Subject: Mobile balance crane for plastic totes

We equip kitting and packing lines and hire the handling gear out with them. Our operators lift filled totes by hand all day. We want a mobile electric balance crane: a lifting arm on a push trolley, guided by one person, with a gripper for our tote. We would take about 40 a year. It is a middle-priced product. Our own fitters look after it, so parts that wear must be easy to renew.

The tote is 470 mm long, 360 mm wide and 142 mm high. Each end has a ledge 220 mm wide and 16 mm deep, its underside 101 mm above the base. Operators place the gripper within 40 mm sideways. The rated load is 50 kg, tote included.

The crane must take a tote from the floor and set it down on anything up to 900 mm high. It must do so anywhere from 1.3 to 1.75 m from the axis it turns on. Arm and tote must each turn through at least 300 degrees. Once the load is clear, we want 8 m/min or more. Guiding a full tote should take no more than 60 N.

Some floors fall 1 in 70, and a loaded arm that is let go must not swing round by itself. A power cut must leave the load where it is. The crane must never lift clear a load that could tip it, even when it stands on its wheels.

It works indoors, in dry halls, from 380 V three-phase sockets (16 A, five-pole). The trolley has to pass gaps of 1.2 m, and the arm works under pipes at 2.7 m. The whole crane should weigh less than 500 kg.

# The design

**1. What the tote asks of the arm**

The payload is 50 × 9.81 = 490 N. At 1.75 m it tilts the crane with 860 N m, before the arm's own weight. Only lifting needs power. Reach, turning and tote angle can be pushed by hand, if gravity does no work in them.

**2. A pantograph, so that reach is level**

- A chain hoist on a jib is simple, but the tote swings on its chain and can't be placed by its handles.
- A mast with a jointed horizontal arm holds the tote firmly. Its powered slide must run the full 900 mm under the tilting moment, and both arm joints drift on a sloping floor.
- A pantograph separates the motions. One pivot slides vertically and lifts; another rolls on level rails and sets the reach.

The long links are 1,235 mm and the short sides 190 mm, a ratio of 6.5. One millimetre down at the carriage lifts the wrist 5.5 mm, so 192 mm of powered slide gives 1,056 mm at the tote. At 900 mm height and 1.75 m reach, carriage pivot and wrist are about 2,110 mm apart. Two links span 2,470 mm, so the elbow stays well bent.

**3. A screw that can't run back**

The payload needs 490 × 5.5 = 2.7 kN at the nut. The empty arm adds about 1.4 kN, and I allow 4.3 kN in all.

- An air cylinder needs air, and the site offers only a socket. A ball screw runs back when its brake fails.
- A Tr32 × 6 screw has a lead angle of 3.8 degrees and locks itself. The motor's spring brake is a second hold.
- The 0.75 kW motor gives 5.15 N m. Through 24:120 teeth at 95% and a screw at 34% that makes 8.7 kN. A 0.37 kW motor would give 4.3 kN, with nothing in hand.
- Speed is 1,390 / 5 × 6 = 1,668 mm/min at the nut, or 9.2 m/min at the tote.

The bronze nut only presses the carriage down. When the tote lands, the nut can rise 10 mm off the carriage. The load cell stops the motor within that, so it can't force the gripper into a shelf. An idle safety nut follows 3 mm above.

**4. Rollers and pivots**

The screw stands 184 mm behind the carriage pivot, and the roller pairs are 105 mm apart in height. Each of four needle rollers carries 4.3 × 184 / 105 / 2 = 3.8 kN, against 33 kN static. They run on ground C45 rails.

With the arm stretched high, 88 kg of tote, wrist and gripper puts about 7.1 kN into the front link, 3.6 kN per bearing. Link weight brings that to an estimated 4.3 kN. The double-row 3004 bearings hold 9.6 kN static, on 20 mm pins of 42CrMo4.

The forearm is a 76 × 51 × 3 box tube. Where it leaves its root, 765 mm from the wrist, the moment is 863 N × 0.765 m = 660 N m, or about 45 MPa in S235. The arms' welds, loaded all day, have still to be worked out for fatigue.

Two levelling rods keep the wrist upright. About 59 kg of steel discs, 480 mm behind the carriage pivot, balance the links. The outer discs are faced until the empty arm rests at any radius. The payload needs no counterweight.

**5. An arm that stays where it is left**

Two tapered roller bearings, back to back, carry the head on a pressed-in spindle. At an estimated 1.2 kN m the 165 × 6.35 column sees 10 MPa.

On a fall of 1 in 70, the payload at full reach turns the arm with 490 × 1.79 / 70 = 13 N m; gripper and links, less what hangs behind the axis, bring it to about 17. A sprung laminate shoe on the column's rim gives 650 N × 0.35 × 0.095 m = 22 N m, and the bearings bring that to about 25. At the handles this costs 14 to 28 N. Two index plungers lock turning and reach before the trolley is wheeled.

**6. Weigh first, then lift**

The feet stand 1,106 × 988 mm apart. By estimate, with the arm at its full 1.79 m, the crane tips at 144 kg on its feet, but at 96 kg on its castors. A much wider base would not pass the gaps, so the crane weighs each load.

All screw thrust passes a ring load cell. It trips at 4.75 kN: (4,750 − 1,400) / 5.5 / 9.81 = 62 kg. Every lift begins with 4.5 s of creep, 96 mm at the hooks, so an overload shows before the tote leaves the ground.

**7. Holding the tote**

Two hooks, 120 mm wide, go under the 220 mm ledges, which leaves 50 mm each way at their tips and 44 mm where they widen at the ledge's edge. A toggle clamp spreads the jaws' tops through a crosshead.

The hooks carry 28 mm inboard of their pivots, so the load tries to open them: 245 N × 28 mm = 6.9 N m per jaw, about 160 N at the clamp. It holds 1.4 kN past dead centre, and a catch locks its handle.

**8. Power and leads**

A cabinet on the head holds inverter, contactor, limiter relay and transformer. The control lead runs inside both arms and passes the elbow on three posts, outside everything that closes there. One stop button is on the cabinet and one on the gripper. Only the start button restores power.

**Making forty a year**

- Frames, links and head are cut plate and sawn tube in S235, welded in jigs. This volume pays for no press tools.
- Bearing seats in the long links are bored after welding, because welding moves them. That needs a long boring mill.
- Pins, spacers, bushes and nuts are turned. Gears are hobbed.
- The gear case is the one casting, in sand-cast iron.
- Bearings, castors, feet, motor, clamp, buffers and switchgear are bought.

**Assembly and service**

1. Weld the trolley and add castors and feet. Bolt on the column with its spindle.
2. Set the head on the spindle, adjust the slew nut, and fit shoe and plunger.
3. Pin the linkage together on the bench and lower it into the guides. Then add cheeks, limit switches and head top.
4. Run the screw into its nuts. Add pedestal with load cell, gear case, wheel and motor.
5. Hang the counterweight, swivel and gripper. Fit and wire the cabinet.
6. Trim the balance, set the drag, test at 1.25 times the load, and only then set the limiter, which trips just below that.

The lift nut is renewed when the 3 mm gap to the safety nut has worn to 2. The carriage's bronze side caps are renewed before 0.5 mm has worn off. Lift nut, pedestal and gears are greased through nipples.

**Check against the brief**

| Target | Verdict |
|---|---|
| 50 kg | Met by the drive: 4.3 kN needed, 8.7 kN rated; load test to follow |
| Tote, 40 mm aside | Met: 44 mm |
| Floor to 900 mm | Met: tote base up to 1,044 mm |
| 1.3 to 1.75 m | Met: 1.14 to 1.79 m at the top, from 0.89 m lower down |
| Turning 300 degrees | Met: arm 342, tote 338; closer in than about 1.5 m, the load must pass above the 0.9 m high push handle |
| 8 m/min once clear | Met at full speed: 9.2; missed while it creeps at 1.3 |
| 60 N to guide | Turning met at 28 N, and up a slope at (25 + 17) / 0.89 = 47 N at most; reach missed: estimated under 50 N, but up to 50 + 12 = 62 N up a fall of 1 in 70. The pivots' rubber-sealed bearings must give way to shielded ones, which drag less, to be tested there |
| No swinging at 1 in 70 | Met by calculation; drag to be set and tested |
| Power cut | Met: self-locking screw and brake |
| No tipping load lifted | Estimated at 82 kg against 96, on the level only; a fall of 1 in 70 has to be worked in. To be tested |
| 1.2 m gaps | Met: 1,078 mm over the foot pads |
| 2.7 m pipes | Met: about 2.4 m |
| Under 500 kg | To be weighed: estimated at 405 kg, though the pieces add up to nearer 450 |
| 380 V, 16 A socket | Met on current: 3.2 A. The buyer has still to be asked whether the sockets have the 30 mA type B residual-current device it needs |
| Renewable wearing parts | Missed in part: jaw bushes and friction shoe come out with their screws, but the lift nut needs drive and screw out first, and the carriage's side caps the whole linkage. The nut must be made in two bolted halves, whose strength has to be worked out, and the caps need plugged holes in the head's sides; the cabinet covers the far side and has to make way |
| Middle price | Not costed; parts and work have to be priced |

**What I traded away**

- Every lift starts with 4.5 s of creep, even with a weighed tote in mid-air. The cabinet needs a controller that skips it there.
- On castors the margin is thin: up to an estimated 82 kg can hang on the hooks when an overload stops, against 96. That is why the outer reach buffers end the reach at 1.79 m. Set 25 mm further out, they would allow 1.79 + 0.025 × 6.5 = 1.95 m; with levers taken from the wheels, and 38 kg of wrist and gripper moving out too, the crane would then tip at (96 × 1.41 − 38 × 0.16) / 1.57 = 82 kg.
- Reach has no friction brake, so a loaded arm may creep in or out on a slope. The slope pulls with about 863 / 70 = 12 N at the wrist. A shoe against that would add as much again to the guiding force, and the brief rules out only swinging round. This stays open: the buyer must be asked whether telling operators to set the tote down before they let go is enough. If not, reach needs a brake that the handles release.
- The counterweight sweeps about 0.76 m behind the axis, well beyond the deck.
- The screw is bare in the head's open rear corner, and the weight's lever passes it 3 mm off. Hands must stay out of there. A padded guard on the head must enclose screw, lever and the weight's whole path; its room beside the push handle has to be worked out.

**Still open**

The model that follows has none of these changes yet.

- Release waits for: guard, split nut, holes for the caps, freer pivots, creep control, the sums for weld fatigue and tipping, the price, and the buyer's answers.
- Then, still before release: the tests and the weighing in the table.

design.py (build123d, millimetres) builds the pieces and their assembly, and ends with product, the parts list, where each made piece names the folder of its shop programs. Part 1 of 5:

FILE: design.py
"""Mobile electric balance crane, 50 kg, with a tote gripper."""

from functools import cache
from math import acos, asin, atan2, ceil, cos, degrees, hypot, pi, radians, sin, sqrt, tan

from build123d import *


# ---------------------------------------------------------------- stock and threads
S235, DC01, C45, ALLOY = "mild steel S235", "steel DC01", "steel C45", "alloy steel 42CrMo4"
FREE_CUTTING, IRON, BRONZE, LAMINATE = "free-cutting steel 11SMnPb30", "cast iron", "phosphor bronze", "phenolic laminate"
T2, T3, T5, T6, T8, T10 = 1.52, 3.04, 4.76, 6.35, 7.94, 9.53  # inch plate
T13, T16, T19, T25, T32, T38 = 12.7, 15.88, 19.05, 25.4, 31.75, 38.1
WALL, THIN_WALL, THICK_WALL, TUBE_CORNER = 3, 2.3, 4, 4.5  # of box tube
PITCH = {4: 0.7, 5: 0.8, 6: 1.0, 8: 1.25, 10: 1.5, 12: 1.75, 16: 2.0, 20: 2.5}  # ISO coarse
CLEAR = {4: 4.5, 5: 5.5, 6: 6.6, 8: 9, 10: 11, 12: 14, 16: 18}  # ISO 273
FINE = 1.5  # pitch of lock nuts, glands and index plungers
END_PLAY = 0.5  # at a radial bearing that stands beside a thrust bearing
LEAD_IN = 0.5
EDGE_BREAK, SHEET_EDGE_BREAK = 0.5, 0.3  # where a hand meets a plate or sheet that is too large to tumble
N7, CUP_FIT = 0.02, 0.03  # under size in a seat that a ball bearing, or a tapered cup, is pressed into
SLIP_FIT = 0.02  # under size on a shaft or pin whose inner rings slide on
WASHER_PLAY, SEAL_GRIP, BUSH_GRIP = 0.05, 0.2, 0.04  # round a thrust bearing's washer; over size on a seal and a bush as sold
WELD_PLAY = 0.3  # across a boss in the hole that it is welded into
NIPPLE_THREAD, NIPPLE_TAP = 6, 7  # DIN 71412 grease nipples
DIAGONALS = (45, 135, 225, 315)

# ---------------------------------------------------------------- trolley
DECK, DECK_TOP = 1050, 200
DECK_UNDER = DECK_TOP - T6
MEMBER = (38.1, 57.15, THICK_WALL)  # box tube: width, height, wall
MEMBER_Z = DECK_UNDER - MEMBER[1] / 2
FRAME_INSIDE = DECK / 2 - MEMBER[0]
CROSS_MEMBER, CROSS_MEMBER_Y = (57.15, 57.15, THICK_WALL), 145
CASTOR_AT, CASTOR_HEIGHT, CASTOR_TRAIL = 422, 142, 38  # a brake pedal swivels past a foot that is screwed right up
CASTOR_TURNS = (280, 20, 320, 180)
CASTOR_PLATE, CASTOR_HOLES = (106, 88, 5), (84, 68)
WHEEL_D, WHEEL_WIDTH, WHEEL_RIM_D = 110, 40, 88
CASTOR_PAD = 2 * (FRAME_INSIDE - CASTOR_AT)
CORNER_STRAP = 100
FOOT_X, FOOT_Y, FOOT_THREAD, FOOT_HEIGHT, FOOT_PAD_D, FOOT_PAD_T = 553, 494, 20, 192, 90, 38
LUG_R, LUG_Z = 27, 139
HANDLE_TUBE, HANDLE_BEND = (25.4, THIN_WALL), 50.8
HANDLE_X, HANDLE_Y, HANDLE_LEAN, HANDLE_LENGTH, HANDLE_START = -495, 316, 45, 980, 60
SOCKET_PIPE, SOCKET_LENGTH = (31.75, WALL), 165

# ---------------------------------------------------------------- column and slew bearing
FLANGE_D, FLANGE_PCD, FLANGE_BOLTS, SEAT_BORE, FLANGE_BORE = 380, 290, 8, 200, 130
FLANGE_Z = DECK_TOP + T16
COLUMN_PIPE = (165.1, 6.35)  # outside, wall
COLUMN_FOOT, COLUMN_TOP, COLUMN_TOP_D = FLANGE_Z + T16, 866, 190
GUSSET, GUSSET_WINDOW = (88, 138), (32, 58)
SPINDLE_SOCKET_D, SPINDLE_SOCKET_LENGTH, SPINDLE_SHANK = 100, 120, 65
SPINDLE_FIT = SPINDLE_SHANK + 0.05
LOCK_Z, LOCK_ANGLE, LOCK_SCREW = 765, 40, (12, 55)
LOWER_TAPER, UPPER_TAPER = (60, 95, 23, 17.5), (50, 80, 20, 15.5)  # 32012 and 32010: bore, outside, width, cup
LOWER_TAPER_Z, UPPER_TAPER_Z = 18, 91  # above the column top
SLEW_SEAL, SLEW_SEAL_Z = (70, 95, 10), 6
SLEW_NUT, SLEW_NUT_Z = (50, 70, 13), UPPER_TAPER_Z + UPPER_TAPER[2]  # GUK 50
SPINDLE_TOP, HOUSING_D, HOUSING_FOOT = 126, 126, 4
HOUSING_TOP = SLEW_NUT_Z - 1  # the nut stands clear of the housing, for a hook spanner
LOWER_THROAT, UPPER_THROAT, UPPER_SHOULDER = 86, 73, 10  # abutments of the cups; they clear the cages
SLEW_CAP_D, SLEW_CAP_PCD, SLEW_CAP_T, SLEW_CAP_HAT = 114, 100, 5, (82, 30)
BOND_HOLE, FLOOR_EARTH_AT = 9, (-75, 70)  # for the earth lead across the slew bearings
SLEW_STOP_R, SLEW_STOP_BAR, SLEW_STOP_FLANK = 80, (28.575, T13), 4.5  # its flanks point at the axis
SLEW = -14
SLEW_END = 180 - 2 * SLEW_STOP_FLANK
# Two lugs under the head face the column top's rim. One holds a friction shoe: 650 N x 0.35 x 95 mm and the bearings drag 25 N m,
# against 20 N m from 50 kg at full reach on a 1 degree floor; at the handles that is 14 to 28 N. The other holds the parking pin.
RIM_Z, RIM_GAP = COLUMN_TOP - T19 / 2, 2
DRAG_ANGLE, DRAG_LUG, DRAG_BORE, DRAG_SHOE = 135, (38.1, 50.8, 50), 16, (15.8, 18)  # the lug's width, height and length
DRAG_SPRING, DRAG_SCREW = (8, 15.8, 19.5), (20, 20)  # bore, across, fitted: 25 free at 118 N/mm; the screw sets it
PARK_ANGLE, PARK_LUG, PARK_HOLE = 100, (31.75, 44.45, T16), (10.5, 14)  # the arm parks straight ahead, drawn in
PARK_PIN, PARK_STROKE, PARK_THREAD, PARK_BODY, PARK_KNOB = 10, 12, (16, 26), 46, (31, 22)  # index plunger
PARK_SET_BACK, PARK_NUT = 0.3, 8  # of its body, behind the face of its plate; the height of its lock nut

# ---------------------------------------------------------------- pantograph: pivots as (forward from the column's axis, up from the floor)
ARM_LENGTH, SHORT_SIDE = 1235, 190  # ratio 6.5
MAIN_ANGLE, FORE_ANGLE = 55.4, -29
REAR_OFFSET, TOP_OFFSET = (-77, 96), (105, 100)  # of the two levelling rods
WEIGHT_ARM = 480


def onward(point, length, angle):
    return point[0] + length * cos(radians(angle)), point[1] + length * sin(radians(angle))


def shifted(point, offset):
    return point[0] + offset[0], point[1] + offset[1]


A = (-228, 1027)  # main arm on the lift carriage
B = onward(A, SHORT_SIDE, MAIN_ANGLE)  # strut on the main arm
C = onward(B, SHORT_SIDE, FORE_ANGLE)  # reach axle
D = onward(A, ARM_LENGTH, MAIN_ANGLE)  # elbow
E = onward(D, SHORT_SIDE, FORE_ANGLE)  # front link on the forearm
F = onward(D, ARM_LENGTH, FORE_ANGLE)  # wrist
G, H = shifted(F, TOP_OFFSET), shifted(D, TOP_OFFSET)  # top rod
J, K = shifted(A, REAR_OFFSET), shifted(D, REAR_OFFSET)  # rear rod
W = onward(A, -WEIGHT_ARM, MAIN_ANGLE)  # counterweight
A_LOW, A_HIGH = 926, 1199  # 273 at the nut is 1500 at the tool, between the hard stops; the last 400 serve short hooks and pits
C_IN, C_OUT = -63, 75  # tool radius 890 to 1790; higher up the rod buffer ends the inward run sooner, at 1140 at the top

# ---------------------------------------------------------------- pivots
PIN_HOLE, PIN_THREAD, PIN_TAP = 20, 6, 14
PIN_D, PIN_SHORT = PIN_HOLE - SLIP_FIT, 0.5  # short at each end, so that the caps clamp rings and spacers
BEARING, BEARING_RING = (20, 42, 16), 27  # double row 3004-2RS, 9.6 kN static against 4.3 at most: bore, outside, width; its inner ring
ROLLER, ROLLER_RING = (20, 47, 16), 28.6  # track roller LR5004, for the reach
LIFT_ROLLER, LIFT_ROLLER_RING = (20, 47, 25), 37  # needle track roller NATR20, 33 kN static against 3.8
ROLLER_R = ROLLER[1] / 2
EYE_HOLE, EYE_HALF, EYE_THROAT, BOSS_HALF = 54, 31.75, 36, 19.05  # the halves are taken over the bearings
EYE_LIP, PILOT_PLAY = 3, 0.6  # the lip centres a spacer's flange and the throat a sleeve, until the pin is in
EYE_D = EYE_HOLE - WELD_PLAY
SPACER_D, SPACER_BORE, SPACER_LAND, SPACER_FLANGE, ROLLER_SPACER = 26, 20.1, 0.6, 4, 4.76
FORK_PLAY = 0.25  # across a link with its spacers, in a fork that is welded on a gauge
FORK_IN = 38.1
FORK_OUT = FORK_IN + T6
CAP_D, ELBOW_CAP_D, CAP_T, THRUST_CAP_D, THRUST_CAP_T = 38, 50, 6, 36, 5.3
THRUST_PLAY = 0.8  # each side, for plates that are welded round a gauge; the tracks are left bare and greased
THRUST_WEAR = 0.5  # a thrust cap's screw lies this far under the bronze face

# ---------------------------------------------------------------- links
MAIN_TUBE, MAIN_TAIL, MAIN_GAP = (66.675, 60.325, WALL), 34, 70  # depth, width, wall
MAIN_FORK_R, MAIN_FORK_LENGTH = 35, 170
LINK_TUBE, ROD_TUBE = (57.15, 50.8, THIN_WALL), (47.625, 47.625, THIN_WALL)
ROD_GAP, ROD_FORK_R, ROD_FORK_LENGTH = 80, 28, 125
LINK_COPE, ROD_COPE = 6, 15  # from an eye's axis to the end of the tube that is coped round it
ROD_FORK_IN = ROD_TUBE[1] / 2
ROD_FORK_OUT = ROD_FORK_IN + T6
WIDE_SPACER = MAIN_TUBE[1] / 2 - BOSS_HALF - FORK_PLAY / 2
SIDE_BOSS_OUT = EYE_HALF + WIDE_SPACER + BEARING[2]
FORE_TUBE, FORE_TUBE_START, FORE_NOSE = (76.2, 50.8, WALL), 265, 40
ROOT_R, ROOT_END_R, ROOT_KINK, ROOT_END, ROOT_BEND_R, ROOT_TOP_START = 46, 40, 400, 470, 8, 140
ROOT_NARROWS = ROOT_KINK + 4
ROOT_TAPER = degrees(atan2(FORK_IN - FORE_TUBE[1] / 2, ROOT_END - ROOT_KINK))
ELBOW_R, ELBOW_TIP_R, ELBOW_PLATE_IN = 36, 35, 10
STRUT_R = (27, 33)  # at B and at C
CABLE_HOLE, MAIN_CABLE_AT, FORE_CABLE_AT = 16, ((440, 0), (985, 10)), ((560, 0), (1130, 0))  # in and out, in the far walls
# The control lead passes the elbow on its far side, clipped to posts that hold it outside all that closes there.
LEAD_POST, MAIN_POST_AT, FORE_POSTS_AT = (14.287, 26), (1095, 8), ((120, -18), (385, -18))
ARM_CLIP = (8, 1.2, 12, 12)  # bore, wall, width, from the lead to the screw
HEEL_T, HEEL_END, LEVER_WIDTH, LEVER_HUB_R = T38, -192, 42, 40
LEVER_PATH = ((-9, -110), (-9, -220), (-134, -372))
WEIGHT_D, WEIGHT_T, TRIM_D, TRIM_T, WEIGHT_ROD = 232, 36, 198, 23.3, (16, 290)  # the trim discs are faced until the arm rests at any radius
WEIGHT_BORE = 17
WEIGHT_IN = HEEL_T / 2 + T10
WEIGHT_OUT = WEIGHT_IN + 2 * WEIGHT_T + TRIM_T

# ---------------------------------------------------------------- head
HEAD_HALF, HEAD_REAR, HEAD_FRONT, TOWER_FRONT = 120, -500, 145, -155
HEAD_BOTTOM, HEAD_TOP, HEAD_CUT = 885, 1347, (-320, 1025)
HEAD_IN = HEAD_HALF - T8
TOP_UNDER, TOP_SCREW_Z = HEAD_TOP - T19, HEAD_TOP - T19 / 2
TOP_NOTCH = (-322, 72)  # its rear end and half width
TOP_REAR_SCREW_Y, REAR_PLATE_FOOT, FLOOR_REAR = 80, 1110, -95
GUIDE_BAR, GUIDE_WIDTH, GRIND_STOCK, GUIDE_PLAY = 19.05, 31.75, 0.2, 0.3
GUIDE_X = (ROLLER[1] + GUIDE_PLAY + GUIDE_BAR - GRIND_STOCK) / 2
GUIDE_SCREW_Z, GUIDE_DOWEL_Z, GUIDE_DOWEL = (897, 1005, 1115, 1225), 1308, (8, 24)
TOP_SCREW_X = (-310, A[0] - GUIDE_X, A[0] + GUIDE_X)
LIFT_STOP = (36, T16, GUIDE_WIDTH)
LIFT_STOP_AT = (A[0], A_LOW - ROLLER_R - LIFT_STOP[1] / 2)
RATING_HOLES, RATING_AT = (80, 108), (-330, 1140)
REACH_RAIL = (22.225, T10 - GRIND_STOCK)  # width, height
BOX_TOP = C[1] - ROLLER_R - REACH_RAIL[1]
LEDGE_TOP = BOX_TOP - T10
LEDGE_UNDER, LEDGE_IN, RETURN_IN = LEDGE_TOP - T13, 58, 77
REACH_ROLLER_IN = SIDE_BOSS_OUT + ROLLER_SPACER
CHEEK_IN = REACH_ROLLER_IN + ROLLER[2] + THRUST_CAP_T + THRUST_PLAY
CHEEK_TOP, CHEEK_KNEE, CHEEK_NOSE = 1240, -105, 1135
CHEEK_SCREW_Y, CHEEK_FOOT_SCREW_X, CHEEK_FLANGE_SCREW_Z = 107, (-110, -25, 60), (1125, 1215)
BUFFER = (20, 8, 10)  # across, high, length of its M6 stud
ROD_BUFFER, ROD_BUFFER_Y, ROD_SWITCH_Y = (25, 10, 10), -10, 12  # in the head's top, where the rear rod leans back
BUFFER_PAD, BUFFER_PAD_SCREW_Y, ROD_SWITCH_POCKET = (114, T19, T6), 48, (31, 56, 8.5)
CAGE_OPENING = (C_IN - ROLLER_R - BUFFER[1], C_OUT + ROLLER_R + BUFFER[1])
CAGE_REAR, CAGE_TOP, CAGE_ROOF = -110, 1132, C[1] + ROLLER_R + 1.5
RAIL_Y = CHEEK_IN - T25 / 2
RAIL_ENDS = (CAGE_OPENING[0] + 2, CAGE_OPENING[1] - 2)
RAIL_SCREW_X = (RAIL_ENDS[0] + 11, RAIL_ENDS[1] - 11)
REACH_PARK_AT = (C_IN + ROLLER_R + PARK_PIN / 2 + 0.5, C[1])  # a second parking pin shuts the far roller in at its inner buffer

# ---------------------------------------------------------------- lift carriage, from A
SCREW_X = -412
LIFT_ROLLER_OUT = HEAD_IN - THRUST_PLAY - THRUST_CAP_T
LIFT_ROLLER_IN = LIFT_ROLLER_OUT - LIFT_ROLLER[2]
CARRIAGE_OUT = LIFT_ROLLER_IN - ROLLER_SPACER
CARRIAGE_IN = CARRIAGE_OUT - T19
UPPER_ROLLER, STUB_FIT = (0, TOP_UNDER - ROLLER_R - A_HIGH), PIN_HOLE + 0.04
BRIDGE, BRIDGE_Z, BRIDGE_SCREW_X = (76.2, 38.1), 46, 22
BRIDGE_AT = (SCREW_X - A[0], BRIDGE_Z + BRIDGE[1] / 2)
NUT_D, NUT_LENGTH, NUT_FLANGE, NUT_PCD, NUT_NIPPLE_ANGLE = 48, 42, (87, 12), 66, 210
# The nut only presses the bridge down. When the load lands it lifts off, so the drive can't push the tool; sideways it finds the screw.
NUT_FLOAT, NUT_PLAY = 10, 2
SAFETY_GAP, SAFETY_FLANGE, SAFETY_HUB = 3, 10, (44, 18)  # the idle safety nut; the lift nut is renewed when the gap has worn to 2
NUT_SHOULDER = (10, NUT_FLANGE[1] + SAFETY_GAP + SAFETY_FLANGE + NUT_FLOAT)  # ISO 7379, with M8
CAM_AT, CAM_BAR, CAM_FLAT, CAM_RAMP, CAM_SCREWS = (REAR_OFFSET[0], 37), (T13, T25), 26, 30, 18
LIMIT_SWITCH, LIMIT_BUSH, LIMIT_NUT, LIMIT_HOLE = (49, 17.5, 24), (12, 15.5), (14, 2.5), 12.5  # Z-15 panel pattern, M12 x 1
LIMIT_TIP, LIMIT_ROLLER, ROD_TIP = 34, (11, 4), 23  # from the case
LIMIT_PRESS, LIMIT_LEAD = 2, 4  # the nuts set the press, by 2.8 either way; a switch opens after 0.5 of it, 4 before the cam's flat
LIMIT_TRIPS = (A_LOW + 8, 1126)  # as set: 8 short of the upper hard stop, and with the hooks 11 under the ledges of a tote on the floor
LIMIT_X, LIMIT_Y = A[0] + CAM_AT[0] - CAM_BAR[0] / 2 + LIMIT_PRESS - LIMIT_TIP, 94
LIMIT_Z = [trip + CAM_AT[1] + s * (CAM_FLAT / 2 + LIMIT_LEAD) for s, trip in zip((-1, 1), LIMIT_TRIPS)]
SWITCH_RAIL_IN, SWITCH_RAIL_Z, SWITCH_SLOT_Z = 80, (935, 1255), (1000, 1100)  # the slots set the low limit from 430 above the floor to 360 under it
ROD_SWITCH_X = TOP_NOTCH[0] - LIMIT_NUT[1] - 2  # it opens 1.5 before the rod meets its buffer
LIMIT_CABLE_AT, LIMIT_CABLE_HOLE, HEAD_EARTH_AT = (-375, 1180), 20, (-402, 1195)
CLIP, CLIP_Z = (5, 1.2, 9.5, 9), (1000, 1110, 1275)  # bore, wall, width, from the lead to the screw

# ---------------------------------------------------------------- lift drive: heights from the head's top
TR_D, TR_LEAD, TR_CORE, TR_NUT_BORE, TR_NUT_ROOT, TR_PLAY = 32, 6, 25, 26, 33, 0.15  # Tr32 x 6, ISO 2904
TR_FLANK, TR_MOUTH = 15, 4  # both nuts are countersunk past the thread's root, so that it ends in no feather edge
TR_FOOT, TR_TOP, TAIL_D, TAIL_END = -389, -26, 16, -434
THRUST, THRUST_Z = (25, 47, 15), -2  # 51205
LOAD_CELL, LOAD_CELL_Z = (27, 47, 15), THRUST_Z + THRUST[2]  # all the thrust passes it, for the radial bearing has end play
SCREW_SEAL, SCREW_SEAL_Z = (35, 72, 7), -11  # its seat lies outside the slot for the cell's lead
RADIAL, RADIAL_RACE, RADIAL_RIBS = (20, 47, 14), 26.5, (29.7, 38.8, 2.5)  # NJ204: its rib only keeps the idle screw from dropping
PEDESTAL_FLANGE, PEDESTAL_PCD, PEDESTAL_D, PEDESTAL_TOP = (150, 12), 128, 105, 45
PEDESTAL_SPIGOT, PEDESTAL_THROAT, CASE_SPIGOT, CASE_PCD = (80, 12), 40, (70, 8), 88
CELL_LEAD_Z, PEDESTAL_NIPPLE_Z, PEDESTAL_NIPPLE_ANGLE = LOAD_CELL_Z + LOAD_CELL[2] / 2, 33, 65
CELL_SLOT, CELL_SLOT_TOP, CELL_GLAND = (14.287, 35), CELL_LEAD_Z + 4.5, (8, 6)  # the lead rides up this slot, width and reach, as the cell goes in
RADIAL_TOP = PEDESTAL_TOP + CASE_SPIGOT[1]
HUB_FOOT = RADIAL_TOP + END_PLAY
SCREW_SHOULDER = HUB_FOOT - RADIAL[2]  # the wheel nut clamps hub and inner ring against it, and nothing else
MODULE, PINION_TEETH, WHEEL_TEETH, GEAR_SHIFT, BACKLASH = 1.5, 24, 120, 0.2, 0.1
GEAR_CENTRES = MODULE * (PINION_TEETH + WHEEL_TEETH) / 2
WHEEL_Z, WHEEL_FACE, WHEEL_WEB, WHEEL_RECESS_D, PINION_FACE, PINION_HUB_D = 79, 20, 10, 160, 24, 30
HUB_BORE, HUB_FLANGE, HUB_SPIGOT, HUB_PCD, HUB_DOWEL_ANGLES = RADIAL[0], (80, 10), 40, 62, (90, 270)
KEY, KEY_SINK, KEYWAY_DEPTH = (6, 28), 3.5, 2.8  # DIN 6885 A 6 x 6 x 28
WHEEL_WASHER_D, WHEEL_WASHER_BORE, END_NUT = 38, 20.5, (20, 35, 11)  # GUK 20
CASE_R, CASE_END_R, CASE_WALL, RIM_R, RIM_END_R, RIM_T = 104, 63, 7, 110, 80, 17
CASE_TOP, CASE_FLOOR, CASE_PAD, CASE_DRAFT, CASE_RIB_R = 105, 56, 2, 2, 9
LID_SCREW_R, LID_SCREW_ANGLES, LID_DOWEL, LID_DOWEL_ANGLES = 103.5, (20, 60, 100), (6, 20), (80, -80)
LID_SLOT = 7  # for the second dowel, in line with the first; its flanks keep the gears' centre distance
LID_NIPPLE_AT = onward((0, 0), 86, 125)  # over the teeth
MOTOR_Z = CASE_TOP + T13
MOTOR_FLANGE, MOTOR_SPIGOT, MOTOR_PCD, MOTOR_SHAFT = (160, 13), 110, 130, (19, 40)  # IEC 80, face flange FT130
MOTOR_D, MOTOR_COWL_D, MOTOR_FINS, MOTOR_LENGTH = 164, 170, (68, 225), 388
COWL_SCREW_Z, COWL_SCREW_ANGLES, COWL_WALL = 249, (-30, 90, 210), (MOTOR_COWL_D - MOTOR_D) / 2
PINION_BORE = MOTOR_SHAFT[0] + 0.02
TERMINAL_BOX, TERMINAL_BOX_Z = (90, 132, 92), 110  # width, reach from the axis, height
FINGER_GAP = 26  # left between the steady and the bridge with its nut, even at the hard stop; ISO 13854 asks 25
STEADY_SCREW_Z, STEADY_BAR, STEADY_FOOT, STEADY_BUSH = (1130, 1180), 16, (46, 20), (16, 22, 12)
STEADY_TOP = A_LOW + BRIDGE_Z - FINGER_GAP - STEADY_FOOT[1]
STEADY_PLATE, STEADY_PLATE_SCREW_X, STEADY_HOLE = (-76, 19), (-66, -42), 9  # from the screw, which centres it by 1.5 either way before it is tightened
STEADY_WASHER = (6.4, 17, 3)  # DIN 7349

# ---------------------------------------------------------------- cabinet on the far side of the head
PILLAR_LENGTH, GASKET, GASKET_SQUEEZE = 120, (8, 3), 1
LID_Z = T2 + PILLAR_LENGTH
CABINET, CABINET_AT, CABINET_GAP = (310, 360, LID_Z - GASKET[1] + GASKET_SQUEEZE), (-305, 1150), 12
SHEET_BEND_R, CORNER_GAP = 1.5, 0.1
LID_RIM, LID_PLAY, PILLARS = 16, 3, (250, 300)
DIN_RAIL_Y, DIN_RAIL_LENGTH, DIN_SCREW_X = (100, -60), 226, 104
CABINET_LID = (CABINET[0] + 2 * (T2 + LID_PLAY), CABINET[1] + 2 * (T2 + LID_PLAY), LID_RIM)
GLAND_Z, GLAND_HOLE, EARTH_AT = 60, 20.5, (-60, -132)
BUTTON_D, BUTTON_HOLE = 22, 22.5  # IEC 60947-5-1
SUPPLY_GLAND_Y, CONTROL_GLAND_Y, MOTOR_GLAND_Y = -110, 120, -128
ISOLATOR_AT, STOP_AT, START_AT = (-60, -76), (-60, -16), (-114, -46)
DEVICES = {  # width, height, depth, x, rail
    "Motor breaker": (45, 90, 78, -72, 0), "Main contactor": (45, 78, 86, -26, 0),
    "Transformer": (70, 80, 90, 43, 0), "Brake relay": (22, 90, 92, 100, 0),
    "Terminal row": (70, 50, 42, -60, 1), "Overload relay": (45, 80, 70, 3, 1), "Inverter": (68, 132, 102, 72, 1)}

# ---------------------------------------------------------------- wrist and swivel
WRIST_REAR, WRIST_TOP_R, WRIST_UNDER = -48, 42, -92  # from F
WRIST_FRONT = TOP_OFFSET[0] + WRIST_TOP_R
SWIVEL_X, WRIST_HALF = 49, 47
SWIVEL_LUG, SWIVEL_LUG_R = (19.05, 15.875, 42), 87
SWIVEL_BEARING, SWIVEL_RING, SWIVEL_THRUST = (30, 62, 16), 40, (30, 52, 16)  # 6206 and 51206
LOWER_BEARING, LOWER_RING, RING_FLOAT = (25, 62, 17), 36.6, 0.3  # 6305; its outer ring floats between the barrel's shoulder and flange
SWIVEL_COLLAR, SWIVEL_SEAT_D, SWIVEL_NUT = (38, 3.5), 25, (25, 38, 7)  # KM5
TAB_WASHER, TAB, TAB_SLOT = (32, 42, 1.25), (5, 10.5), (5.556, 10)  # MB5; its inner tab and the shaft's slot: width, from the axis
SWIVEL_FLAT, SWIVEL_FLAT_Z, SET_SCREW, SET_SCREW_SUNK = 11, 2, (6, 16), 19  # a set screw on a flat keeps the shaft from turning
BARREL_D, BARREL_BORE, BARREL_GAP, BARREL_LENGTH, BARREL_PCD = 88.9, 44.45, 2, 222, 75
BARREL_FOOT = -BARREL_GAP - BARREL_LENGTH  # from the underside of the wrist, like the heights that follow
SWIVEL_UPPER_Z = -SWIVEL_COLLAR[1] - END_PLAY - SWIVEL_BEARING[2]
SWIVEL_LOWER_Z, SWIVEL_SPACER = BARREL_FOOT + RING_FLOAT, (44, 4, SPACER_LAND)  # across, high, land of the spacer that carries the thrust bearing
SWIVEL_THRUST_Z = SWIVEL_LOWER_Z + LOWER_BEARING[2] + SWIVEL_SPACER[1]  # the shaft's shoulder: the nut clamps inner ring and spacer to it, and nothing else
SWIVEL_NUT_Z = SWIVEL_LOWER_Z - TAB_WASHER[2]  # the nut stands out of the barrel, for a hook spanner
STUD_Z, STUD_D, STUD_END, STUD_SCREW_AT = -36, 14.287, 84, 76
STUD_SEAT, STUD_SHANK, STUD_GRIP = 12, 18, 0.03
TOOL_FLANGE, TOOL_HOLES, BARREL_FLANGE_BORE, TOOL_WASHER = 105, 84, 50, (8.4, 16, 1.6)
SWIVEL = 4
SWIVEL_END = 180 - degrees(atan2(SWIVEL_LUG[1] / 2, SWIVEL_LUG_R - SWIVEL_LUG[0] / 2)
                           + asin(STUD_D / 2 / hypot(SWIVEL_LUG[1] / 2, SWIVEL_LUG_R - SWIVEL_LUG[0] / 2)))

# ---------------------------------------------------------------- gripper: x toward the operator, heights from the floor
TOOL_FACE = F[1] + WRIST_UNDER + BARREL_FOOT - T10
POST, BEAM = (60.325, 60.325, WALL), (41.275, 41.275, WALL)
BEAM_Z, BEAM_HALF, TIE_Y = 740, 278, 195
BEAM_HOLE, BEAM_SLEEVE_BORE, SLEEVE_PROUD = 15, 8.4, 2  # a sleeve takes the pull of each jaw's bolt, and stands clear of its weld
BEAM_X = (POST[0] + BEAM[0]) / 2
POST_FOOT = BEAM_Z - BEAM[1] / 2
RAIL_TUBE, RAIL_BEND, RAIL_Z = (22.225, THIN_WALL), 38.1, (972, 1076)
LOOP_TUBE, LOOP_BEND, LOOP_X, LOOP_Y, LOOP_Z, LOOP = (25.4, THIN_WALL), 38.1, 219, 222, 1018, (127, 260)
RAIL_X = -(POST[0] + RAIL_TUBE[0]) / 2
SWITCH_BOX, SWITCH_Y, SWITCH_Z, SWITCH_HOLES, SWITCH_PLATE = (64, 68, 42, 46), 174, 1069, (40, 50), (92, 74)
RAIL_COPE = 7  # from a loop's axis to the end of the rail that is coped round it
SWITCH_X = LOOP_X + LOOP_TUBE[0] / 2
TIE_X, CABLE_TIE, RAIL_LEAD, RAIL_LEAD_AT = 180, (4.8, 1), 10, (15, -9)  # the lead lies outside and under the upper rail
STOP_BOX, STOP_BOX_AT, STOP_BOX_HOLES, STOP_SOCKET_X = (62, 68, 68), (-61, 78), (-16, 22), -16  # behind the post
JAW_BAR, JAW_Y, JAW_FOOT, JAW_SHORT_TOP, JAW_LONG_TOP = (31.75, 25.4), 256, 598, 754, 781
JAW_BUSH, JAW_GAP = (12, 16), 1.6  # its shank and its collar
JAW_FLOAT = 1.5  # the long leg locates a jaw; the short one is free by this either way on its bush, for the tubes' tolerance
SLEEVE_END = BEAM_X + BEAM[0] / 2 + SLEEVE_PROUD
JAW_X = SLEEVE_END + JAW_GAP + JAW_BAR[0] / 2
JAW_BAR_TOP = JAW_FOOT + JAW_BAR[0]
HOOK, HOOK_ROOT, HOOK_TIP = (120, 38), 140, 221  # they find a ledge that stands 45 aside
LINK_R, LINK_HOLE, LINK_SLOT = 11, 8.2, (7, 25)
LINK_OUTER, LINK_INNER = (JAW_Y, 770), (100, 824)
LINK_LENGTH = hypot(LINK_OUTER[0] - LINK_INNER[0], LINK_OUTER[1] - LINK_INNER[1])
CROSSHEAD_FOOT, CROSSHEAD_TOP = 812, 845
PLUNGER_X = JAW_X - T6 / 2 - 0.2 - T13 / 2
CLAMP_Z, CLAMP_CRANK, CLAMP_LINK, CLAMP_PAST, CLAMP_HANDLE, CLAMP_SWING = 959, 16, 40, 3, -45, 125
CLAMP_PAD, CLAMP_PAD_Z, CLAMP_HOLES = (50.8, 76), 920, (36, 56)
CATCH_R, CATCH_DEPTH, CATCH_TRAVEL, CATCH_END = 26, 4, 5, 39  # the clamp's lock
CATCH_SPRING = (4, 23)  # across, fitted; 32 free, it presses with 4 N
CLAMP_SEAT = POST[0] / 2 + T13 - PLUNGER_X  # from the plunger's axis
CLAMP_CRANK_PIN = onward((0, 0), CLAMP_CRANK, -90 - CLAMP_PAST)
CLAMP_PLUNGER_PIN = (0, CLAMP_CRANK_PIN[1] - sqrt(CLAMP_LINK ** 2 - CLAMP_CRANK_PIN[0] ** 2))
TOTE, TOTE_Z, TOTE_RIM, TOTE_LEDGE, TOTE_WALL, SAND_DEPTH = (360, 470, 142), 533, 16, 220, 3, 118  # the sand lies level

UP, DOWN = (Align.CENTER, Align.CENTER, Align.MIN), (Align.CENTER, Align.CENTER, Align.MAX)


# ================================================================ sketches and features that many pieces share
def box_section(width, height, wall):
    with BuildSketch() as section:
        RectangleRounded(width, height, TUBE_CORNER)
        RectangleRounded(width - 2 * wall, height - 2 * wall, TUBE_CORNER - wall, mode=Mode.SUBTRACT)
    return section.sketch


def pipe_section(d, wall):
    with BuildSketch() as section:
        Circle(d / 2)
        Circle(d / 2 - wall, mode=Mode.SUBTRACT)
    return section.sketch


def outline(*corners):
    """A polygon; a corner (x, y, r) is rounded."""
    with BuildSketch() as shape:
        with BuildLine():
            Polyline(*[corner[:2] for corner in corners], close=True)
        make_face()
        for x, y, r in (corner for corner in corners if len(corner) == 3):
            fillet(shape.vertices().sort_by_distance((x, y, 0))[0], r)
    face = shape.face()
    return face if face.normal_at().Z > 0 else -face


def hull(*circles):
    """The outline stretched round circles (x, y, r), given anticlockwise; r = 0 is a sharp corner."""
    following = circles[1:] + circles[:1]
    ways = [degrees(atan2(b[1] - a[1], b[0] - a[0]) - acos((a[2] - b[2]) / hypot(b[0] - a[0], b[1] - a[1])))
            for a, b in zip(circles, following)]
    with BuildSketch() as shape:
        with BuildLine():
            for a, b, before, way in zip(circles, following, ways[-1:] + ways[:-1], ways):
                if a[2]:
                    CenterArc(a[:2], a[2], before, (way - before) % 360)
                Line(onward(a, a[2], way), onward(b, b[2], way))
        make_face()
    return shape.sketch


def half_section(*corners):
    """Half the section of a round piece, through corners (d, z); a corner (d, z, c) is chamfered."""
    points = [Vector(corner[0] / 2, corner[1]) for corner in corners]
    path = []
    for corner, before, point, after in zip(corners, points[-1:] + points[:-1], points, points[1:] + points[:1]):
        path += [point + (other - point).normalized() * corner[2] for other in (before, after)] if len(corner) == 3 else [point]
    return Plane.XZ * outline(*[(point.X, point.Y) for point in path])


def ring_section(bore, d, length, edge=LEAD_IN):
    return half_section((bore, 0, edge), (d, 0, edge), (d, length, edge), (bore, length, edge))


def holes(d, places):
    with Locations(*places):
        Hole(d / 2)


def pin_holes(places, mouth, d=PIN_HOLE, way=1):
    """Holes with a lead-in."""
    with Locations(*[facing((x, y, mouth), (0, 0, way)) for x, y in places]):
        CounterSinkHole(d / 2, d / 2 + LEAD_IN, counter_sink_angle=90)


def blind(d, depth, places):
    with Locations(*places):
        Cylinder(d / 2, depth, align=DOWN, mode=Mode.SUBTRACT)


def tapped(d, depth, places):
    """Blind threads, drilled three pitches deeper."""
    blind(d, depth, places)
    blind(d - PITCH[d], depth + 3 * PITCH[d], places)


def countersunk(d, places, sunk=0):
    """For ISO 10642 heads, flush or sunk under the face."""
    with Locations(*places):
        CounterSinkHole(CLEAR[d] / 2, 1.12 * d + sunk, counter_sink_angle=90)


def grease_way(depth, place):
    """A nipple's thread, and the drilling behind it."""
    blind(NIPPLE_THREAD, NIPPLE_TAP, [place])
    blind(NIPPLE_THREAD - PITCH[NIPPLE_THREAD], depth, [place])


def break_edges(faces):
    """Chamfers the outline of each face."""
    chamfer([edge for face in faces for edge in face.outer_wire().edges()], EDGE_BREAK)


def circle_of(pcd, z=0, angles=DIAGONALS):
    return [(*onward((0, 0), pcd / 2, angle), z) for angle in angles]


def grid_of(width, height, centre=(0, 0)):
    return [(centre[0] + sx * width / 2, centre[1] + sy * height / 2) for sx, sy in ((-1, -1), (1, -1), (1, 1), (-1, 1))]


def mitred(section, half, angle):
    """A length along x, sawn at an angle at both ends; it is longer on its +y side."""
    extrude(Plane.YZ * section, 4 * half, both=True)
    for s in (-1, 1):
        split(bisect_by=Plane((s * half, 0, 0), z_dir=(-s, tan(radians(angle)), 0)))


def bar_section(width, height):
    with BuildSketch() as section:
        Rectangle(width, height)
    return section.sketch


def facing(origin, way):
    """A place whose z points along way."""
    return Plane(origin, z_dir=way).location


def radial(d, z, angle):
    """A place on the outside of a round piece."""
    return facing((*onward((0, 0), d / 2, angle), z), (*onward((0, 0), 1, angle), 0))


FLANGE_ANGLES = [(k + 0.5) * 360 / FLANGE_BOLTS for k in range(FLANGE_BOLTS)]
LID_ANGLES = [s * a for a in LID_SCREW_ANGLES for s in (1, -1)]
LID_SCREWS = circle_of(2 * LID_SCREW_R, 0, LID_ANGLES)
LID_DOWELS = [onward((0, 0), LID_SCREW_R, a) for a in LID_DOWEL_ANGLES]
HUB_SCREWS, HUB_DOWELS = circle_of(HUB_PCD), circle_of(HUB_PCD, 0, HUB_DOWEL_ANGLES)
BARREL_ANGLES = range(30, 360, 60)
GUIDE_SCREWS = [(A[0] + s * GUIDE_X, z) for s in (-1, 1) for z in GUIDE_SCREW_Z]
GUIDE_DOWELS = [(A[0] + s * GUIDE_X, GUIDE_DOWEL_Z) for s in (-1, 1)]
TOP_SCREWS = [(x, TOP_SCREW_Z) for x in TOP_SCREW_X]
CLIP_SCREWS = [(LIMIT_CABLE_AT[0] + CLIP[3], z) for z in CLIP_Z]
CAM_HOLES = [(CAM_AT[0], CAM_AT[1] + s * CAM_SCREWS / 2) for s in (-1, 1)]
BRIDGE_SCREWS = [(BRIDGE_AT[0] + s * BRIDGE_SCREW_X, BRIDGE_AT[1]) for s in (-1, 1)]
DIN_SCREWS = [(s * DIN_SCREW_X, y) for y in DIN_RAIL_Y for s in (-1, 1)]
NUT_SCREWS = [(0, s * NUT_PCD / 2) for s in (-1, 1)]
NUT_NIPPLE = radial(NUT_FLANGE[0], NUT_FLANGE[1] / 2, NUT_NIPPLE_ANGLE)
PEDESTAL_NIPPLE = radial(PEDESTAL_D, PEDESTAL_NIPPLE_Z, PEDESTAL_NIPPLE_ANGLE)
CELL_OUTLET = radial(PEDESTAL_D, CELL_LEAD_Z, 90)
PARK_MOUTH = radial(COLUMN_TOP_D, RIM_Z - COLUMN_TOP, PARK_ANGLE)
COWL_SCREWS = [radial(MOTOR_COWL_D, COWL_SCREW_Z, angle) for angle in COWL_SCREW_ANGLES]
SET_SCREW_AT = radial(2 * WRIST_HALF, T13 / 2, 90)
STOP_BOX_SCREWS = [(STOP_BOX_HOLES[0], s * STOP_BOX_HOLES[1]) for s in (-1, 1)]
CABINET_CABLE_AT = (CABINET_AT[0] - LIMIT_CABLE_AT[0], LIMIT_CABLE_AT[1] - CABINET_AT[1])


# ================================================================ trolley
@cache
def make_deck_plate():
    with BuildPart() as plate:
        Box(DECK, DECK, T6, align=UP)
        break_edges(plate.faces().filter_by(Plane.XY))
        pin_holes([at[:2] for at in circle_of(FLANGE_PCD, 0, FLANGE_ANGLES)], 0, CLEAR[16], -1)  # room for the bolts' tips
    return plate.part


@cache
def make_deck_member():
    with BuildPart() as member:
        mitred(box_section(*MEMBER), (DECK - MEMBER[0]) / 2, 45)
    return member.part


@cache
def make_cross_member():
    with BuildPart() as member:
        extrude(Plane.YZ * box_section(*CROSS_MEMBER), FRAME_INSIDE, both=True)
    return member.part


@cache
def make_castor_pad():
    with BuildPart() as pad:
        Box(CASTOR_PAD, CASTOR_PAD, T10, align=UP)
        holes(8, grid_of(*CASTOR_HOLES))
    return pad.part


@cache
def make_corner_strap():
    """Ties a mitre of the frame from below."""
    leg, width = CORNER_STRAP, MEMBER[0]
    with BuildPart() as strap:
        extrude(outline((0, 0), (leg, 0), (leg, width), (width, width, 5), (width, leg), (0, leg)), T8)
    return strap.part


@cache
def make_foot_lug():
    root = DECK / 2 - FOOT_X
    with BuildPart() as lug:
        extrude(hull((root, LUG_R, 0), (root, -LUG_R, 0), (0, 0, LUG_R)), T19)
        holes(FOOT_THREAD, [(0, 0)])
    return lug.part


@cache
def make_column_seat():
    with BuildPart() as seat:
        Cylinder(FLANGE_D / 2, T16, align=UP)
        Hole(SEAT_BORE / 2)
        holes(16, circle_of(FLANGE_PCD, 0, FLANGE_ANGLES))
    return seat.part


@cache
def make_handle_socket():
    with BuildPart() as socket:
        extrude(Plane.XY.offset(SOCKET_LENGTH) * pipe_section(*SOCKET_PIPE), -2 * SOCKET_LENGTH)
        split(bisect_by=Plane((0, 0, 0), z_dir=(tan(radians(HANDLE_LEAN)), 0, 1)))
    return socket.part


def bent_u(tube, leg, half, radius):
    """A U of round tube: its back lies along y, its legs point along +x."""
    with BuildPart() as u:
        with BuildLine() as path:
            FilletPolyline((leg, -half), (0, -half), (0, half), (leg, half), radius=radius)
        sweep(Plane((leg, -half, 0), z_dir=(-1, 0, 0)) * pipe_section(*tube), path.wire())
    return u.part


@cache
def make_push_handle():
    return bent_u(HANDLE_TUBE, HANDLE_LENGTH - HANDLE_START, HANDLE_Y, HANDLE_BEND)


# ================================================================ column
@cache
def make_column_flange():
    with BuildPart() as flange:
        Cylinder(FLANGE_D / 2, T16, align=UP)
        break_edges(flange.faces().filter_by(Plane.XY))
        Hole(FLANGE_BORE / 2)
        holes(CLEAR[16], circle_of(FLANGE_PCD, 0, FLANGE_ANGLES))
    return flange.part


@cache
def make_column_tube():
    with BuildPart() as tube:
        extrude(pipe_section(*COLUMN_PIPE), COLUMN_TOP - T19 - COLUMN_FOOT)
        blind(CLEAR[12], 2 * COLUMN_PIPE[1], [facing((COLUMN_PIPE[0] / 2, 0, LOCK_Z - COLUMN_FOOT), (1, 0, 0))])
    return tube.part


@cache
def make_column_gusset():
    (width, height), (window_width, window_height), land = GUSSET, GUSSET_WINDOW, 6
    with BuildPart() as gusset:
        extrude(outline((window_width, 0), (width, 0), (width, land), (land, height), (0, height), (0, window_height)), T10 / 2, both=True)
    return gusset.part


@cache
def make_column_top():
    """The friction shoe runs on its turned rim, which is left bare."""
    with BuildPart() as top:
        Cylinder(COLUMN_TOP_D / 2, T19, align=DOWN)
        Hole((SPINDLE_SOCKET_D + WELD_PLAY) / 2)
        blind(*PARK_HOLE, [PARK_MOUTH])
    return top.part


SLEW_STOP_HALF = SLEW_STOP_R * tan(radians(SLEW_STOP_FLANK))


@cache
def make_slew_stop():
    with BuildPart() as stop:
        mitred(bar_section(*SLEW_STOP_BAR), SLEW_STOP_HALF, SLEW_STOP_FLANK)
    return stop.part


@cache
def make_spindle_socket():
    with BuildPart() as socket:
        revolve(Pos(0, 0, -SPINDLE_SOCKET_LENGTH) * ring_section(SPINDLE_SHANK, SPINDLE_SOCKET_D, SPINDLE_SOCKET_LENGTH, 1), Axis.Z)
        blind(LOCK_SCREW[0], SPINDLE_SOCKET_D / 2, [facing((SPINDLE_SOCKET_D / 2, 0, LOCK_Z - COLUMN_TOP), (1, 0, 0))])
    return socket.part

@cache
def make_slew_spindle():
    shank, foot, collar = SPINDLE_FIT, 2 - SPINDLE_SOCKET_LENGTH, SLEW_SEAL[0]
    lower, upper, relief = LOWER_TAPER[0] - SLIP_FIT, UPPER_TAPER[0] - SLIP_FIT, SLEW_NUT[0] - 2.5
    waist, step, groove, end = LOWER_TAPER[0] - 2, UPPER_TAPER_Z - 6, SLEW_NUT_Z - 4, SPINDLE_TOP
    with BuildPart() as spindle:
        revolve(half_section((0, foot), (shank, foot, 1), (shank, 0), (collar, 0, LEAD_IN), (collar, LOWER_TAPER_Z, 1), (lower, LOWER_TAPER_Z),
                             (lower, LOWER_TAPER_Z + LOWER_TAPER[2] + 2), (waist, LOWER_TAPER_Z + LOWER_TAPER[2] + 5), (waist, step, 1), (upper, step),
                             (upper, groove), (relief, groove), (relief, groove + 3.5), (SLEW_NUT[0], groove + 3.5), (SLEW_NUT[0], end, 1), (0, end)), Axis.Z)
        tapped(4, 10, [(0, 0, end)])
    return spindle.part


# ================================================================ head
def head_side():
    """What the two side plates have in common."""
    tower = TOWER_FRONT - T10
    blank = extrude(outline((HEAD_CUT[0], HEAD_BOTTOM), (HEAD_FRONT - T8, HEAD_BOTTOM), (HEAD_FRONT - T8, LEDGE_UNDER), (tower, LEDGE_UNDER),
                            (tower, HEAD_TOP), (HEAD_REAR, HEAD_TOP), (HEAD_REAR, HEAD_CUT[1])), T8)
    break_edges(blank.faces().filter_by(Plane.XY))
    holes(CLEAR[8], GUIDE_SCREWS + TOP_SCREWS)
    holes(GUIDE_DOWEL[0], GUIDE_DOWELS)


@cache
def make_near_side():
    with BuildPart() as plate:
        head_side()
        holes(4, grid_of(*RATING_HOLES, RATING_AT))  # for the rivets of a rating plate
    return plate.part


@cache
def make_far_side():
    with BuildPart() as plate:
        head_side()
        holes(4, [*CLIP_SCREWS, HEAD_EARTH_AT])
        holes(6, grid_of(*PILLARS, CABINET_AT))
        holes(LIMIT_CABLE_HOLE, [LIMIT_CABLE_AT])
    return plate.part


@cache
def make_head_front():
    with BuildPart() as plate:
        Box(BOX_TOP - HEAD_BOTTOM, 2 * HEAD_HALF, T8)
    return plate.part


@cache
def make_head_rear():
    with BuildPart() as plate:
        extrude(outline((REAR_PLATE_FOOT, -HEAD_IN), (HEAD_TOP, -HEAD_IN), (HEAD_TOP, HEAD_IN), (REAR_PLATE_FOOT, HEAD_IN)), T8 / 2, both=True)
        holes(CLEAR[8], [(TOP_SCREW_Z, s * TOP_REAR_SCREW_Y) for s in (-1, 1)] + [(z, 0) for z in STEADY_SCREW_Z])
    return plate.part


@cache
def make_head_floor():
    with BuildPart() as plate:
        extrude(outline((FLOOR_REAR, -HEAD_IN), (HEAD_FRONT - T8, -HEAD_IN), (HEAD_FRONT - T8, HEAD_IN), (FLOOR_REAR, HEAD_IN)), T19)
        Hole((HOUSING_D + WELD_PLAY) / 2)
        tapped(4, 10, [(*FLOOR_EARTH_AT, T19)])
    return plate.part


def rim_lug(width, height, length):
    """Hangs under the head's floor; z points away from the column, and y up."""
    with Locations((0, HEAD_BOTTOM - RIM_Z)):
        Box(width, height, length, align=(Align.CENTER, Align.MAX, Align.MIN))


@cache
def make_drag_lug():
    with BuildPart() as lug:
        rim_lug(*DRAG_LUG)
        holes(DRAG_BORE, [(0, 0)])
        tapped(*DRAG_SCREW, [(0, 0, DRAG_LUG[2])])
    return lug.part


@cache
def make_drag_shoe():
    d, length = DRAG_SHOE
    with BuildPart() as shoe:
        revolve(half_section((0, 0), (d, 0), (d, length, LEAD_IN), (0, length)), Axis.Z)
    return shoe.part


@cache
def make_park_lug():
    with BuildPart() as lug:
        rim_lug(*PARK_LUG)
        holes(PARK_THREAD[0], [(0, 0)])
    return lug.part


@cache
def make_lift_stop():
    with BuildPart() as stop:
        Box(*LIFT_STOP)
    return stop.part


@cache
def make_switch_rail():
    """A limit switch slides into each of its slots."""
    (foot, top), (lower, upper) = SWITCH_RAIL_Z, SWITCH_SLOT_Z
    with BuildPart() as rail:
        with BuildSketch():
            add(outline((foot, SWITCH_RAIL_IN), (top, SWITCH_RAIL_IN), (top, HEAD_IN), (foot, HEAD_IN)))
            for end, inner in ((foot, lower), (top, upper)):
                add(hull((end, LIMIT_Y, LIMIT_HOLE / 2), (inner, LIMIT_Y, LIMIT_HOLE / 2)), mode=Mode.SUBTRACT)
        extrude(amount=T5 / 2, both=True)
    return rail.part


@cache
def make_slew_housing():
    lower, upper, shoulder, step = LOWER_TAPER[1] - CUP_FIT, UPPER_TAPER[1] - CUP_FIT, LOWER_TAPER_Z + LOWER_TAPER[2], UPPER_TAPER_Z - UPPER_SHOULDER
    with BuildPart() as housing:
        revolve(half_section((lower, HOUSING_FOOT, 1), (HOUSING_D, HOUSING_FOOT, 1), (HOUSING_D, HOUSING_TOP, 1), (upper, HOUSING_TOP, LEAD_IN), (upper, UPPER_TAPER_Z),
                             (UPPER_THROAT, UPPER_TAPER_Z), (UPPER_THROAT, step), (LOWER_THROAT, step), (LOWER_THROAT, shoulder), (lower, shoulder)), Axis.Z)
        tapped(6, 14, circle_of(SLEW_CAP_PCD, HOUSING_TOP))
    return housing.part


@cache
def make_slew_cap():
    spigot, room, (hat, top) = UPPER_TAPER[1] - 0.1, SLEW_NUT[1] + 4, SLEW_CAP_HAT
    with BuildPart() as cap:
        revolve(half_section((room, -1.5), (spigot, -1.5, LEAD_IN), (spigot, 0), (SLEW_CAP_D, 0), (SLEW_CAP_D, SLEW_CAP_T, 1), (hat, SLEW_CAP_T), (hat, top, 1),
                             (BOND_HOLE, top), (BOND_HOLE, top - WALL), (room, top - WALL)), Axis.Z)
        holes(CLEAR[6], circle_of(SLEW_CAP_PCD))
    return cap.part


def ledge_outline():
    return outline((TOWER_FRONT, LEDGE_IN), (HEAD_FRONT - T8, LEDGE_IN), (HEAD_FRONT - T8, HEAD_HALF), (TOWER_FRONT, HEAD_HALF))


@cache
def make_head_ledge():
    with BuildPart() as ledge:
        extrude(ledge_outline(), T13 / 2, both=True)
        holes(8, [(x, CHEEK_SCREW_Y) for x in CHEEK_FOOT_SCREW_X])
    return ledge.part


@cache
def make_tower_return():
    with BuildPart() as strip:
        extrude(outline((LEDGE_UNDER, RETURN_IN), (HEAD_TOP, RETURN_IN), (HEAD_TOP, HEAD_HALF), (LEDGE_UNDER, HEAD_HALF)), T10 / 2, both=True)
        break_edges(strip.faces().filter_by(Plane.XY))
        holes(8, [(z, CHEEK_SCREW_Y) for z in CHEEK_FLANGE_SCREW_Z])
    return strip.part


@cache
def make_head_top():
    rear, front, (notch, half), (depth, width, r) = HEAD_REAR + T8, TOWER_FRONT - T10, TOP_NOTCH, ROD_SWITCH_POCKET
    near, far = ROD_SWITCH_Y - width / 2, ROD_SWITCH_Y + width / 2
    with BuildPart() as top:
        extrude(outline((rear, -HEAD_IN), (front, -HEAD_IN), (front, -half), (notch, -half, 15), (notch, near), (notch - depth, near, r), (notch - depth, far, r),
                        (notch, far), (notch, half, 15), (front, half), (front, HEAD_IN), (rear, HEAD_IN)), -T19)
        break_edges(top.faces().group_by(Axis.Z)[-1])
        pin_holes([(SCREW_X, 0)], 0, PEDESTAL_SPIGOT[0])
        holes(8, [(SCREW_X + x, y) for x, y, _ in circle_of(PEDESTAL_PCD)])
        tapped(8, 16, [facing((x, s * HEAD_IN, -T19 / 2), (0, s, 0)) for x in TOP_SCREW_X for s in (-1, 1)]
               + [facing((rear, s * TOP_REAR_SCREW_Y, -T19 / 2), (-1, 0, 0)) for s in (-1, 1)])
        tapped(6, 12, [facing((notch, s * BUFFER_PAD_SCREW_Y, -T19 / 2), (1, 0, 0)) for s in (-1, 1)])
    return top.part


@cache
def make_buffer_pad():
    """Carries the rod's buffer and its switch."""
    with BuildPart() as pad:
        Box(*BUFFER_PAD, align=UP)
        holes(CLEAR[6], [(s * BUFFER_PAD_SCREW_Y, 0) for s in (-1, 1)])
        holes(6, [(ROD_BUFFER_Y, 0)])
        holes(LIMIT_HOLE, [(ROD_SWITCH_Y, 0)])
    return pad.part


@cache
def make_guide_rail():
    """The roller runs on its +y face."""
    with BuildPart() as rail:
        with Locations(((HEAD_BOTTOM + TOP_UNDER) / 2, 0)):
            Box(TOP_UNDER - HEAD_BOTTOM, GUIDE_BAR - GRIND_STOCK, GUIDE_WIDTH)
        holes(8, [(z, 0) for z in GUIDE_SCREW_Z])
        holes(GUIDE_DOWEL[0], [(GUIDE_DOWEL_Z, 0)])
    return rail.part


@cache
def make_cheek_plate():
    rear = TOWER_FRONT + T8
    with BuildPart() as plate:
        extrude(outline((rear, BOX_TOP), (HEAD_FRONT, BOX_TOP), (HEAD_FRONT, CHEEK_NOSE, 6), (CHEEK_KNEE, CHEEK_TOP, 10), (rear, CHEEK_TOP)), T8)
    return plate.part


@cache
def make_far_cheek_plate():
    with BuildPart() as plate:
        add(make_cheek_plate())
        holes(PARK_THREAD[0], [REACH_PARK_AT])
    return plate.part


@cache
def make_cheek_foot():
    with BuildPart() as foot:
        extrude(ledge_outline(), T10 / 2, both=True)
        holes(CLEAR[8], [(x, CHEEK_SCREW_Y) for x in CHEEK_FOOT_SCREW_X])
        countersunk(6, [facing((x, RAIL_Y, s * T10 / 2), (0, 0, s)) for x in RAIL_SCREW_X for s in (-1, 1)])  # on both faces, for either hand
    return foot.part


@cache
def make_cheek_flange():
    with BuildPart() as flange:
        extrude(outline((BOX_TOP, CHEEK_IN), (CHEEK_TOP, CHEEK_IN), (CHEEK_TOP, HEAD_HALF), (BOX_TOP, HEAD_HALF)), T8 / 2, both=True)
        holes(CLEAR[8], [(z, CHEEK_SCREW_Y) for z in CHEEK_FLANGE_SCREW_Z])
    return flange.part


@cache
def make_roller_cage():
    rear, front = CAGE_OPENING
    with BuildPart() as cage:
        extrude(outline((CAGE_REAR, BOX_TOP), (rear, BOX_TOP), (rear, CAGE_ROOF, 5), (front, CAGE_ROOF, 5), (front, BOX_TOP),
                        (HEAD_FRONT, BOX_TOP), (HEAD_FRONT, CAGE_TOP, 20), (CAGE_REAR, CAGE_TOP, 10)), T25)
        blind(6, 40, [facing((x, C[1], T25 / 2), (s, 0, 0)) for x, s in ((CAGE_REAR, -1), (HEAD_FRONT, 1))])
        blind(CLEAR[6], 25, [facing((HEAD_FRONT, C[1], T25 / 2), (1, 0, 0))])  # the thread is cut only next to the front buffer
    return cage.part


@cache
def make_reach_rail():
    with BuildPart() as rail:
        with Locations((sum(RAIL_ENDS) / 2, 0)):
            Box(RAIL_ENDS[1] - RAIL_ENDS[0], *REACH_RAIL, align=UP)
        holes(6, [(x, 0) for x in RAIL_SCREW_X])
    return rail.part


def steady_outline(stock=0):
    """With stock on its back and its sole."""
    back, top, foot = HEAD_REAR + T8, STEADY_SCREW_Z[1] + 20, STEADY_TOP + STEADY_FOOT[1]
    inner, nose = back + STEADY_BAR, back + STEADY_FOOT[0]
    return outline((back - stock, top), (back - stock, STEADY_TOP - stock), (nose, STEADY_TOP - stock), (nose, foot), (inner, foot, 8), (inner, top))


@cache
def make_steady_bracket():
    with BuildPart() as bracket:
        extrude(steady_outline(), T32 / 2, both=True)
        tapped(6, 13, [facing((SCREW_X + x, STEADY_TOP, 0), (0, -1, 0)) for x in STEADY_PLATE_SCREW_X])
        blind(8, STEADY_BAR, [facing((HEAD_REAR + T8, z, 0), (-1, 0, 0)) for z in STEADY_SCREW_Z])
    return bracket.part


@cache
def make_steady_plate():
    with BuildPart() as plate:
        with Locations((sum(STEADY_PLATE) / 2, 0)):
            Box(STEADY_PLATE[1] - STEADY_PLATE[0], T32, T13, align=DOWN)
        pin_holes([(0, 0)], 0, STEADY_BUSH[1])
        holes(STEADY_HOLE, [(x, 0) for x in STEADY_PLATE_SCREW_X])
    return plate.part


# ================================================================ lift carriage
@cache
def make_carriage_plate():
    rear, top = BRIDGE_AT[0] - BRIDGE[0] / 2 + 10, BRIDGE_Z + BRIDGE[1]
    with BuildPart() as plate:
        extrude(hull((0, 0, 28), (8, UPPER_ROLLER[1], 20), (*REAR_OFFSET, 26), (rear, top - 8, 10), (rear, BRIDGE_Z + 8, 10)), T19)
        pin_holes([(0, 0), REAR_OFFSET, UPPER_ROLLER], T19)
        holes(CLEAR[10], BRIDGE_SCREWS)
        holes(CLEAR[5], CAM_HOLES)
    return plate.part


CAM_HALF = CAM_FLAT / 2 + CAM_BAR[0] / 2 / tan(radians(CAM_RAMP))


@cache
def make_limit_cam():
    """The switches' rollers run up its ramps onto its -y face."""
    with BuildPart() as cam:
        mitred(bar_section(*CAM_BAR), CAM_HALF, 90 - CAM_RAMP)
        tapped(5, 10, [(s * CAM_SCREWS / 2, 0, CAM_BAR[1] / 2) for s in (-1, 1)])
    return cam.part


@cache
def make_nut_bridge():
    with BuildPart() as bridge:
        Box(BRIDGE[0], 2 * CARRIAGE_IN, BRIDGE[1], align=DOWN)
        pin_holes([(0, 0)], 0, NUT_D + NUT_PLAY)
        tapped(8, 15, NUT_SCREWS)
        tapped(10, 20, [facing((sx * BRIDGE_SCREW_X, sy * CARRIAGE_IN, -BRIDGE[1] / 2), (0, sy, 0)) for sx in (-1, 1) for sy in (-1, 1)])
    return bridge.part


def groove_width(d, on_screw):
    """Of the trapezoidal thread's groove at diameter d; the screw's has the play."""
    opening = (d - TR_D + TR_LEAD / 2) * tan(radians(TR_FLANK))
    return TR_LEAD / 2 + (TR_PLAY + opening if on_screw else -opening)
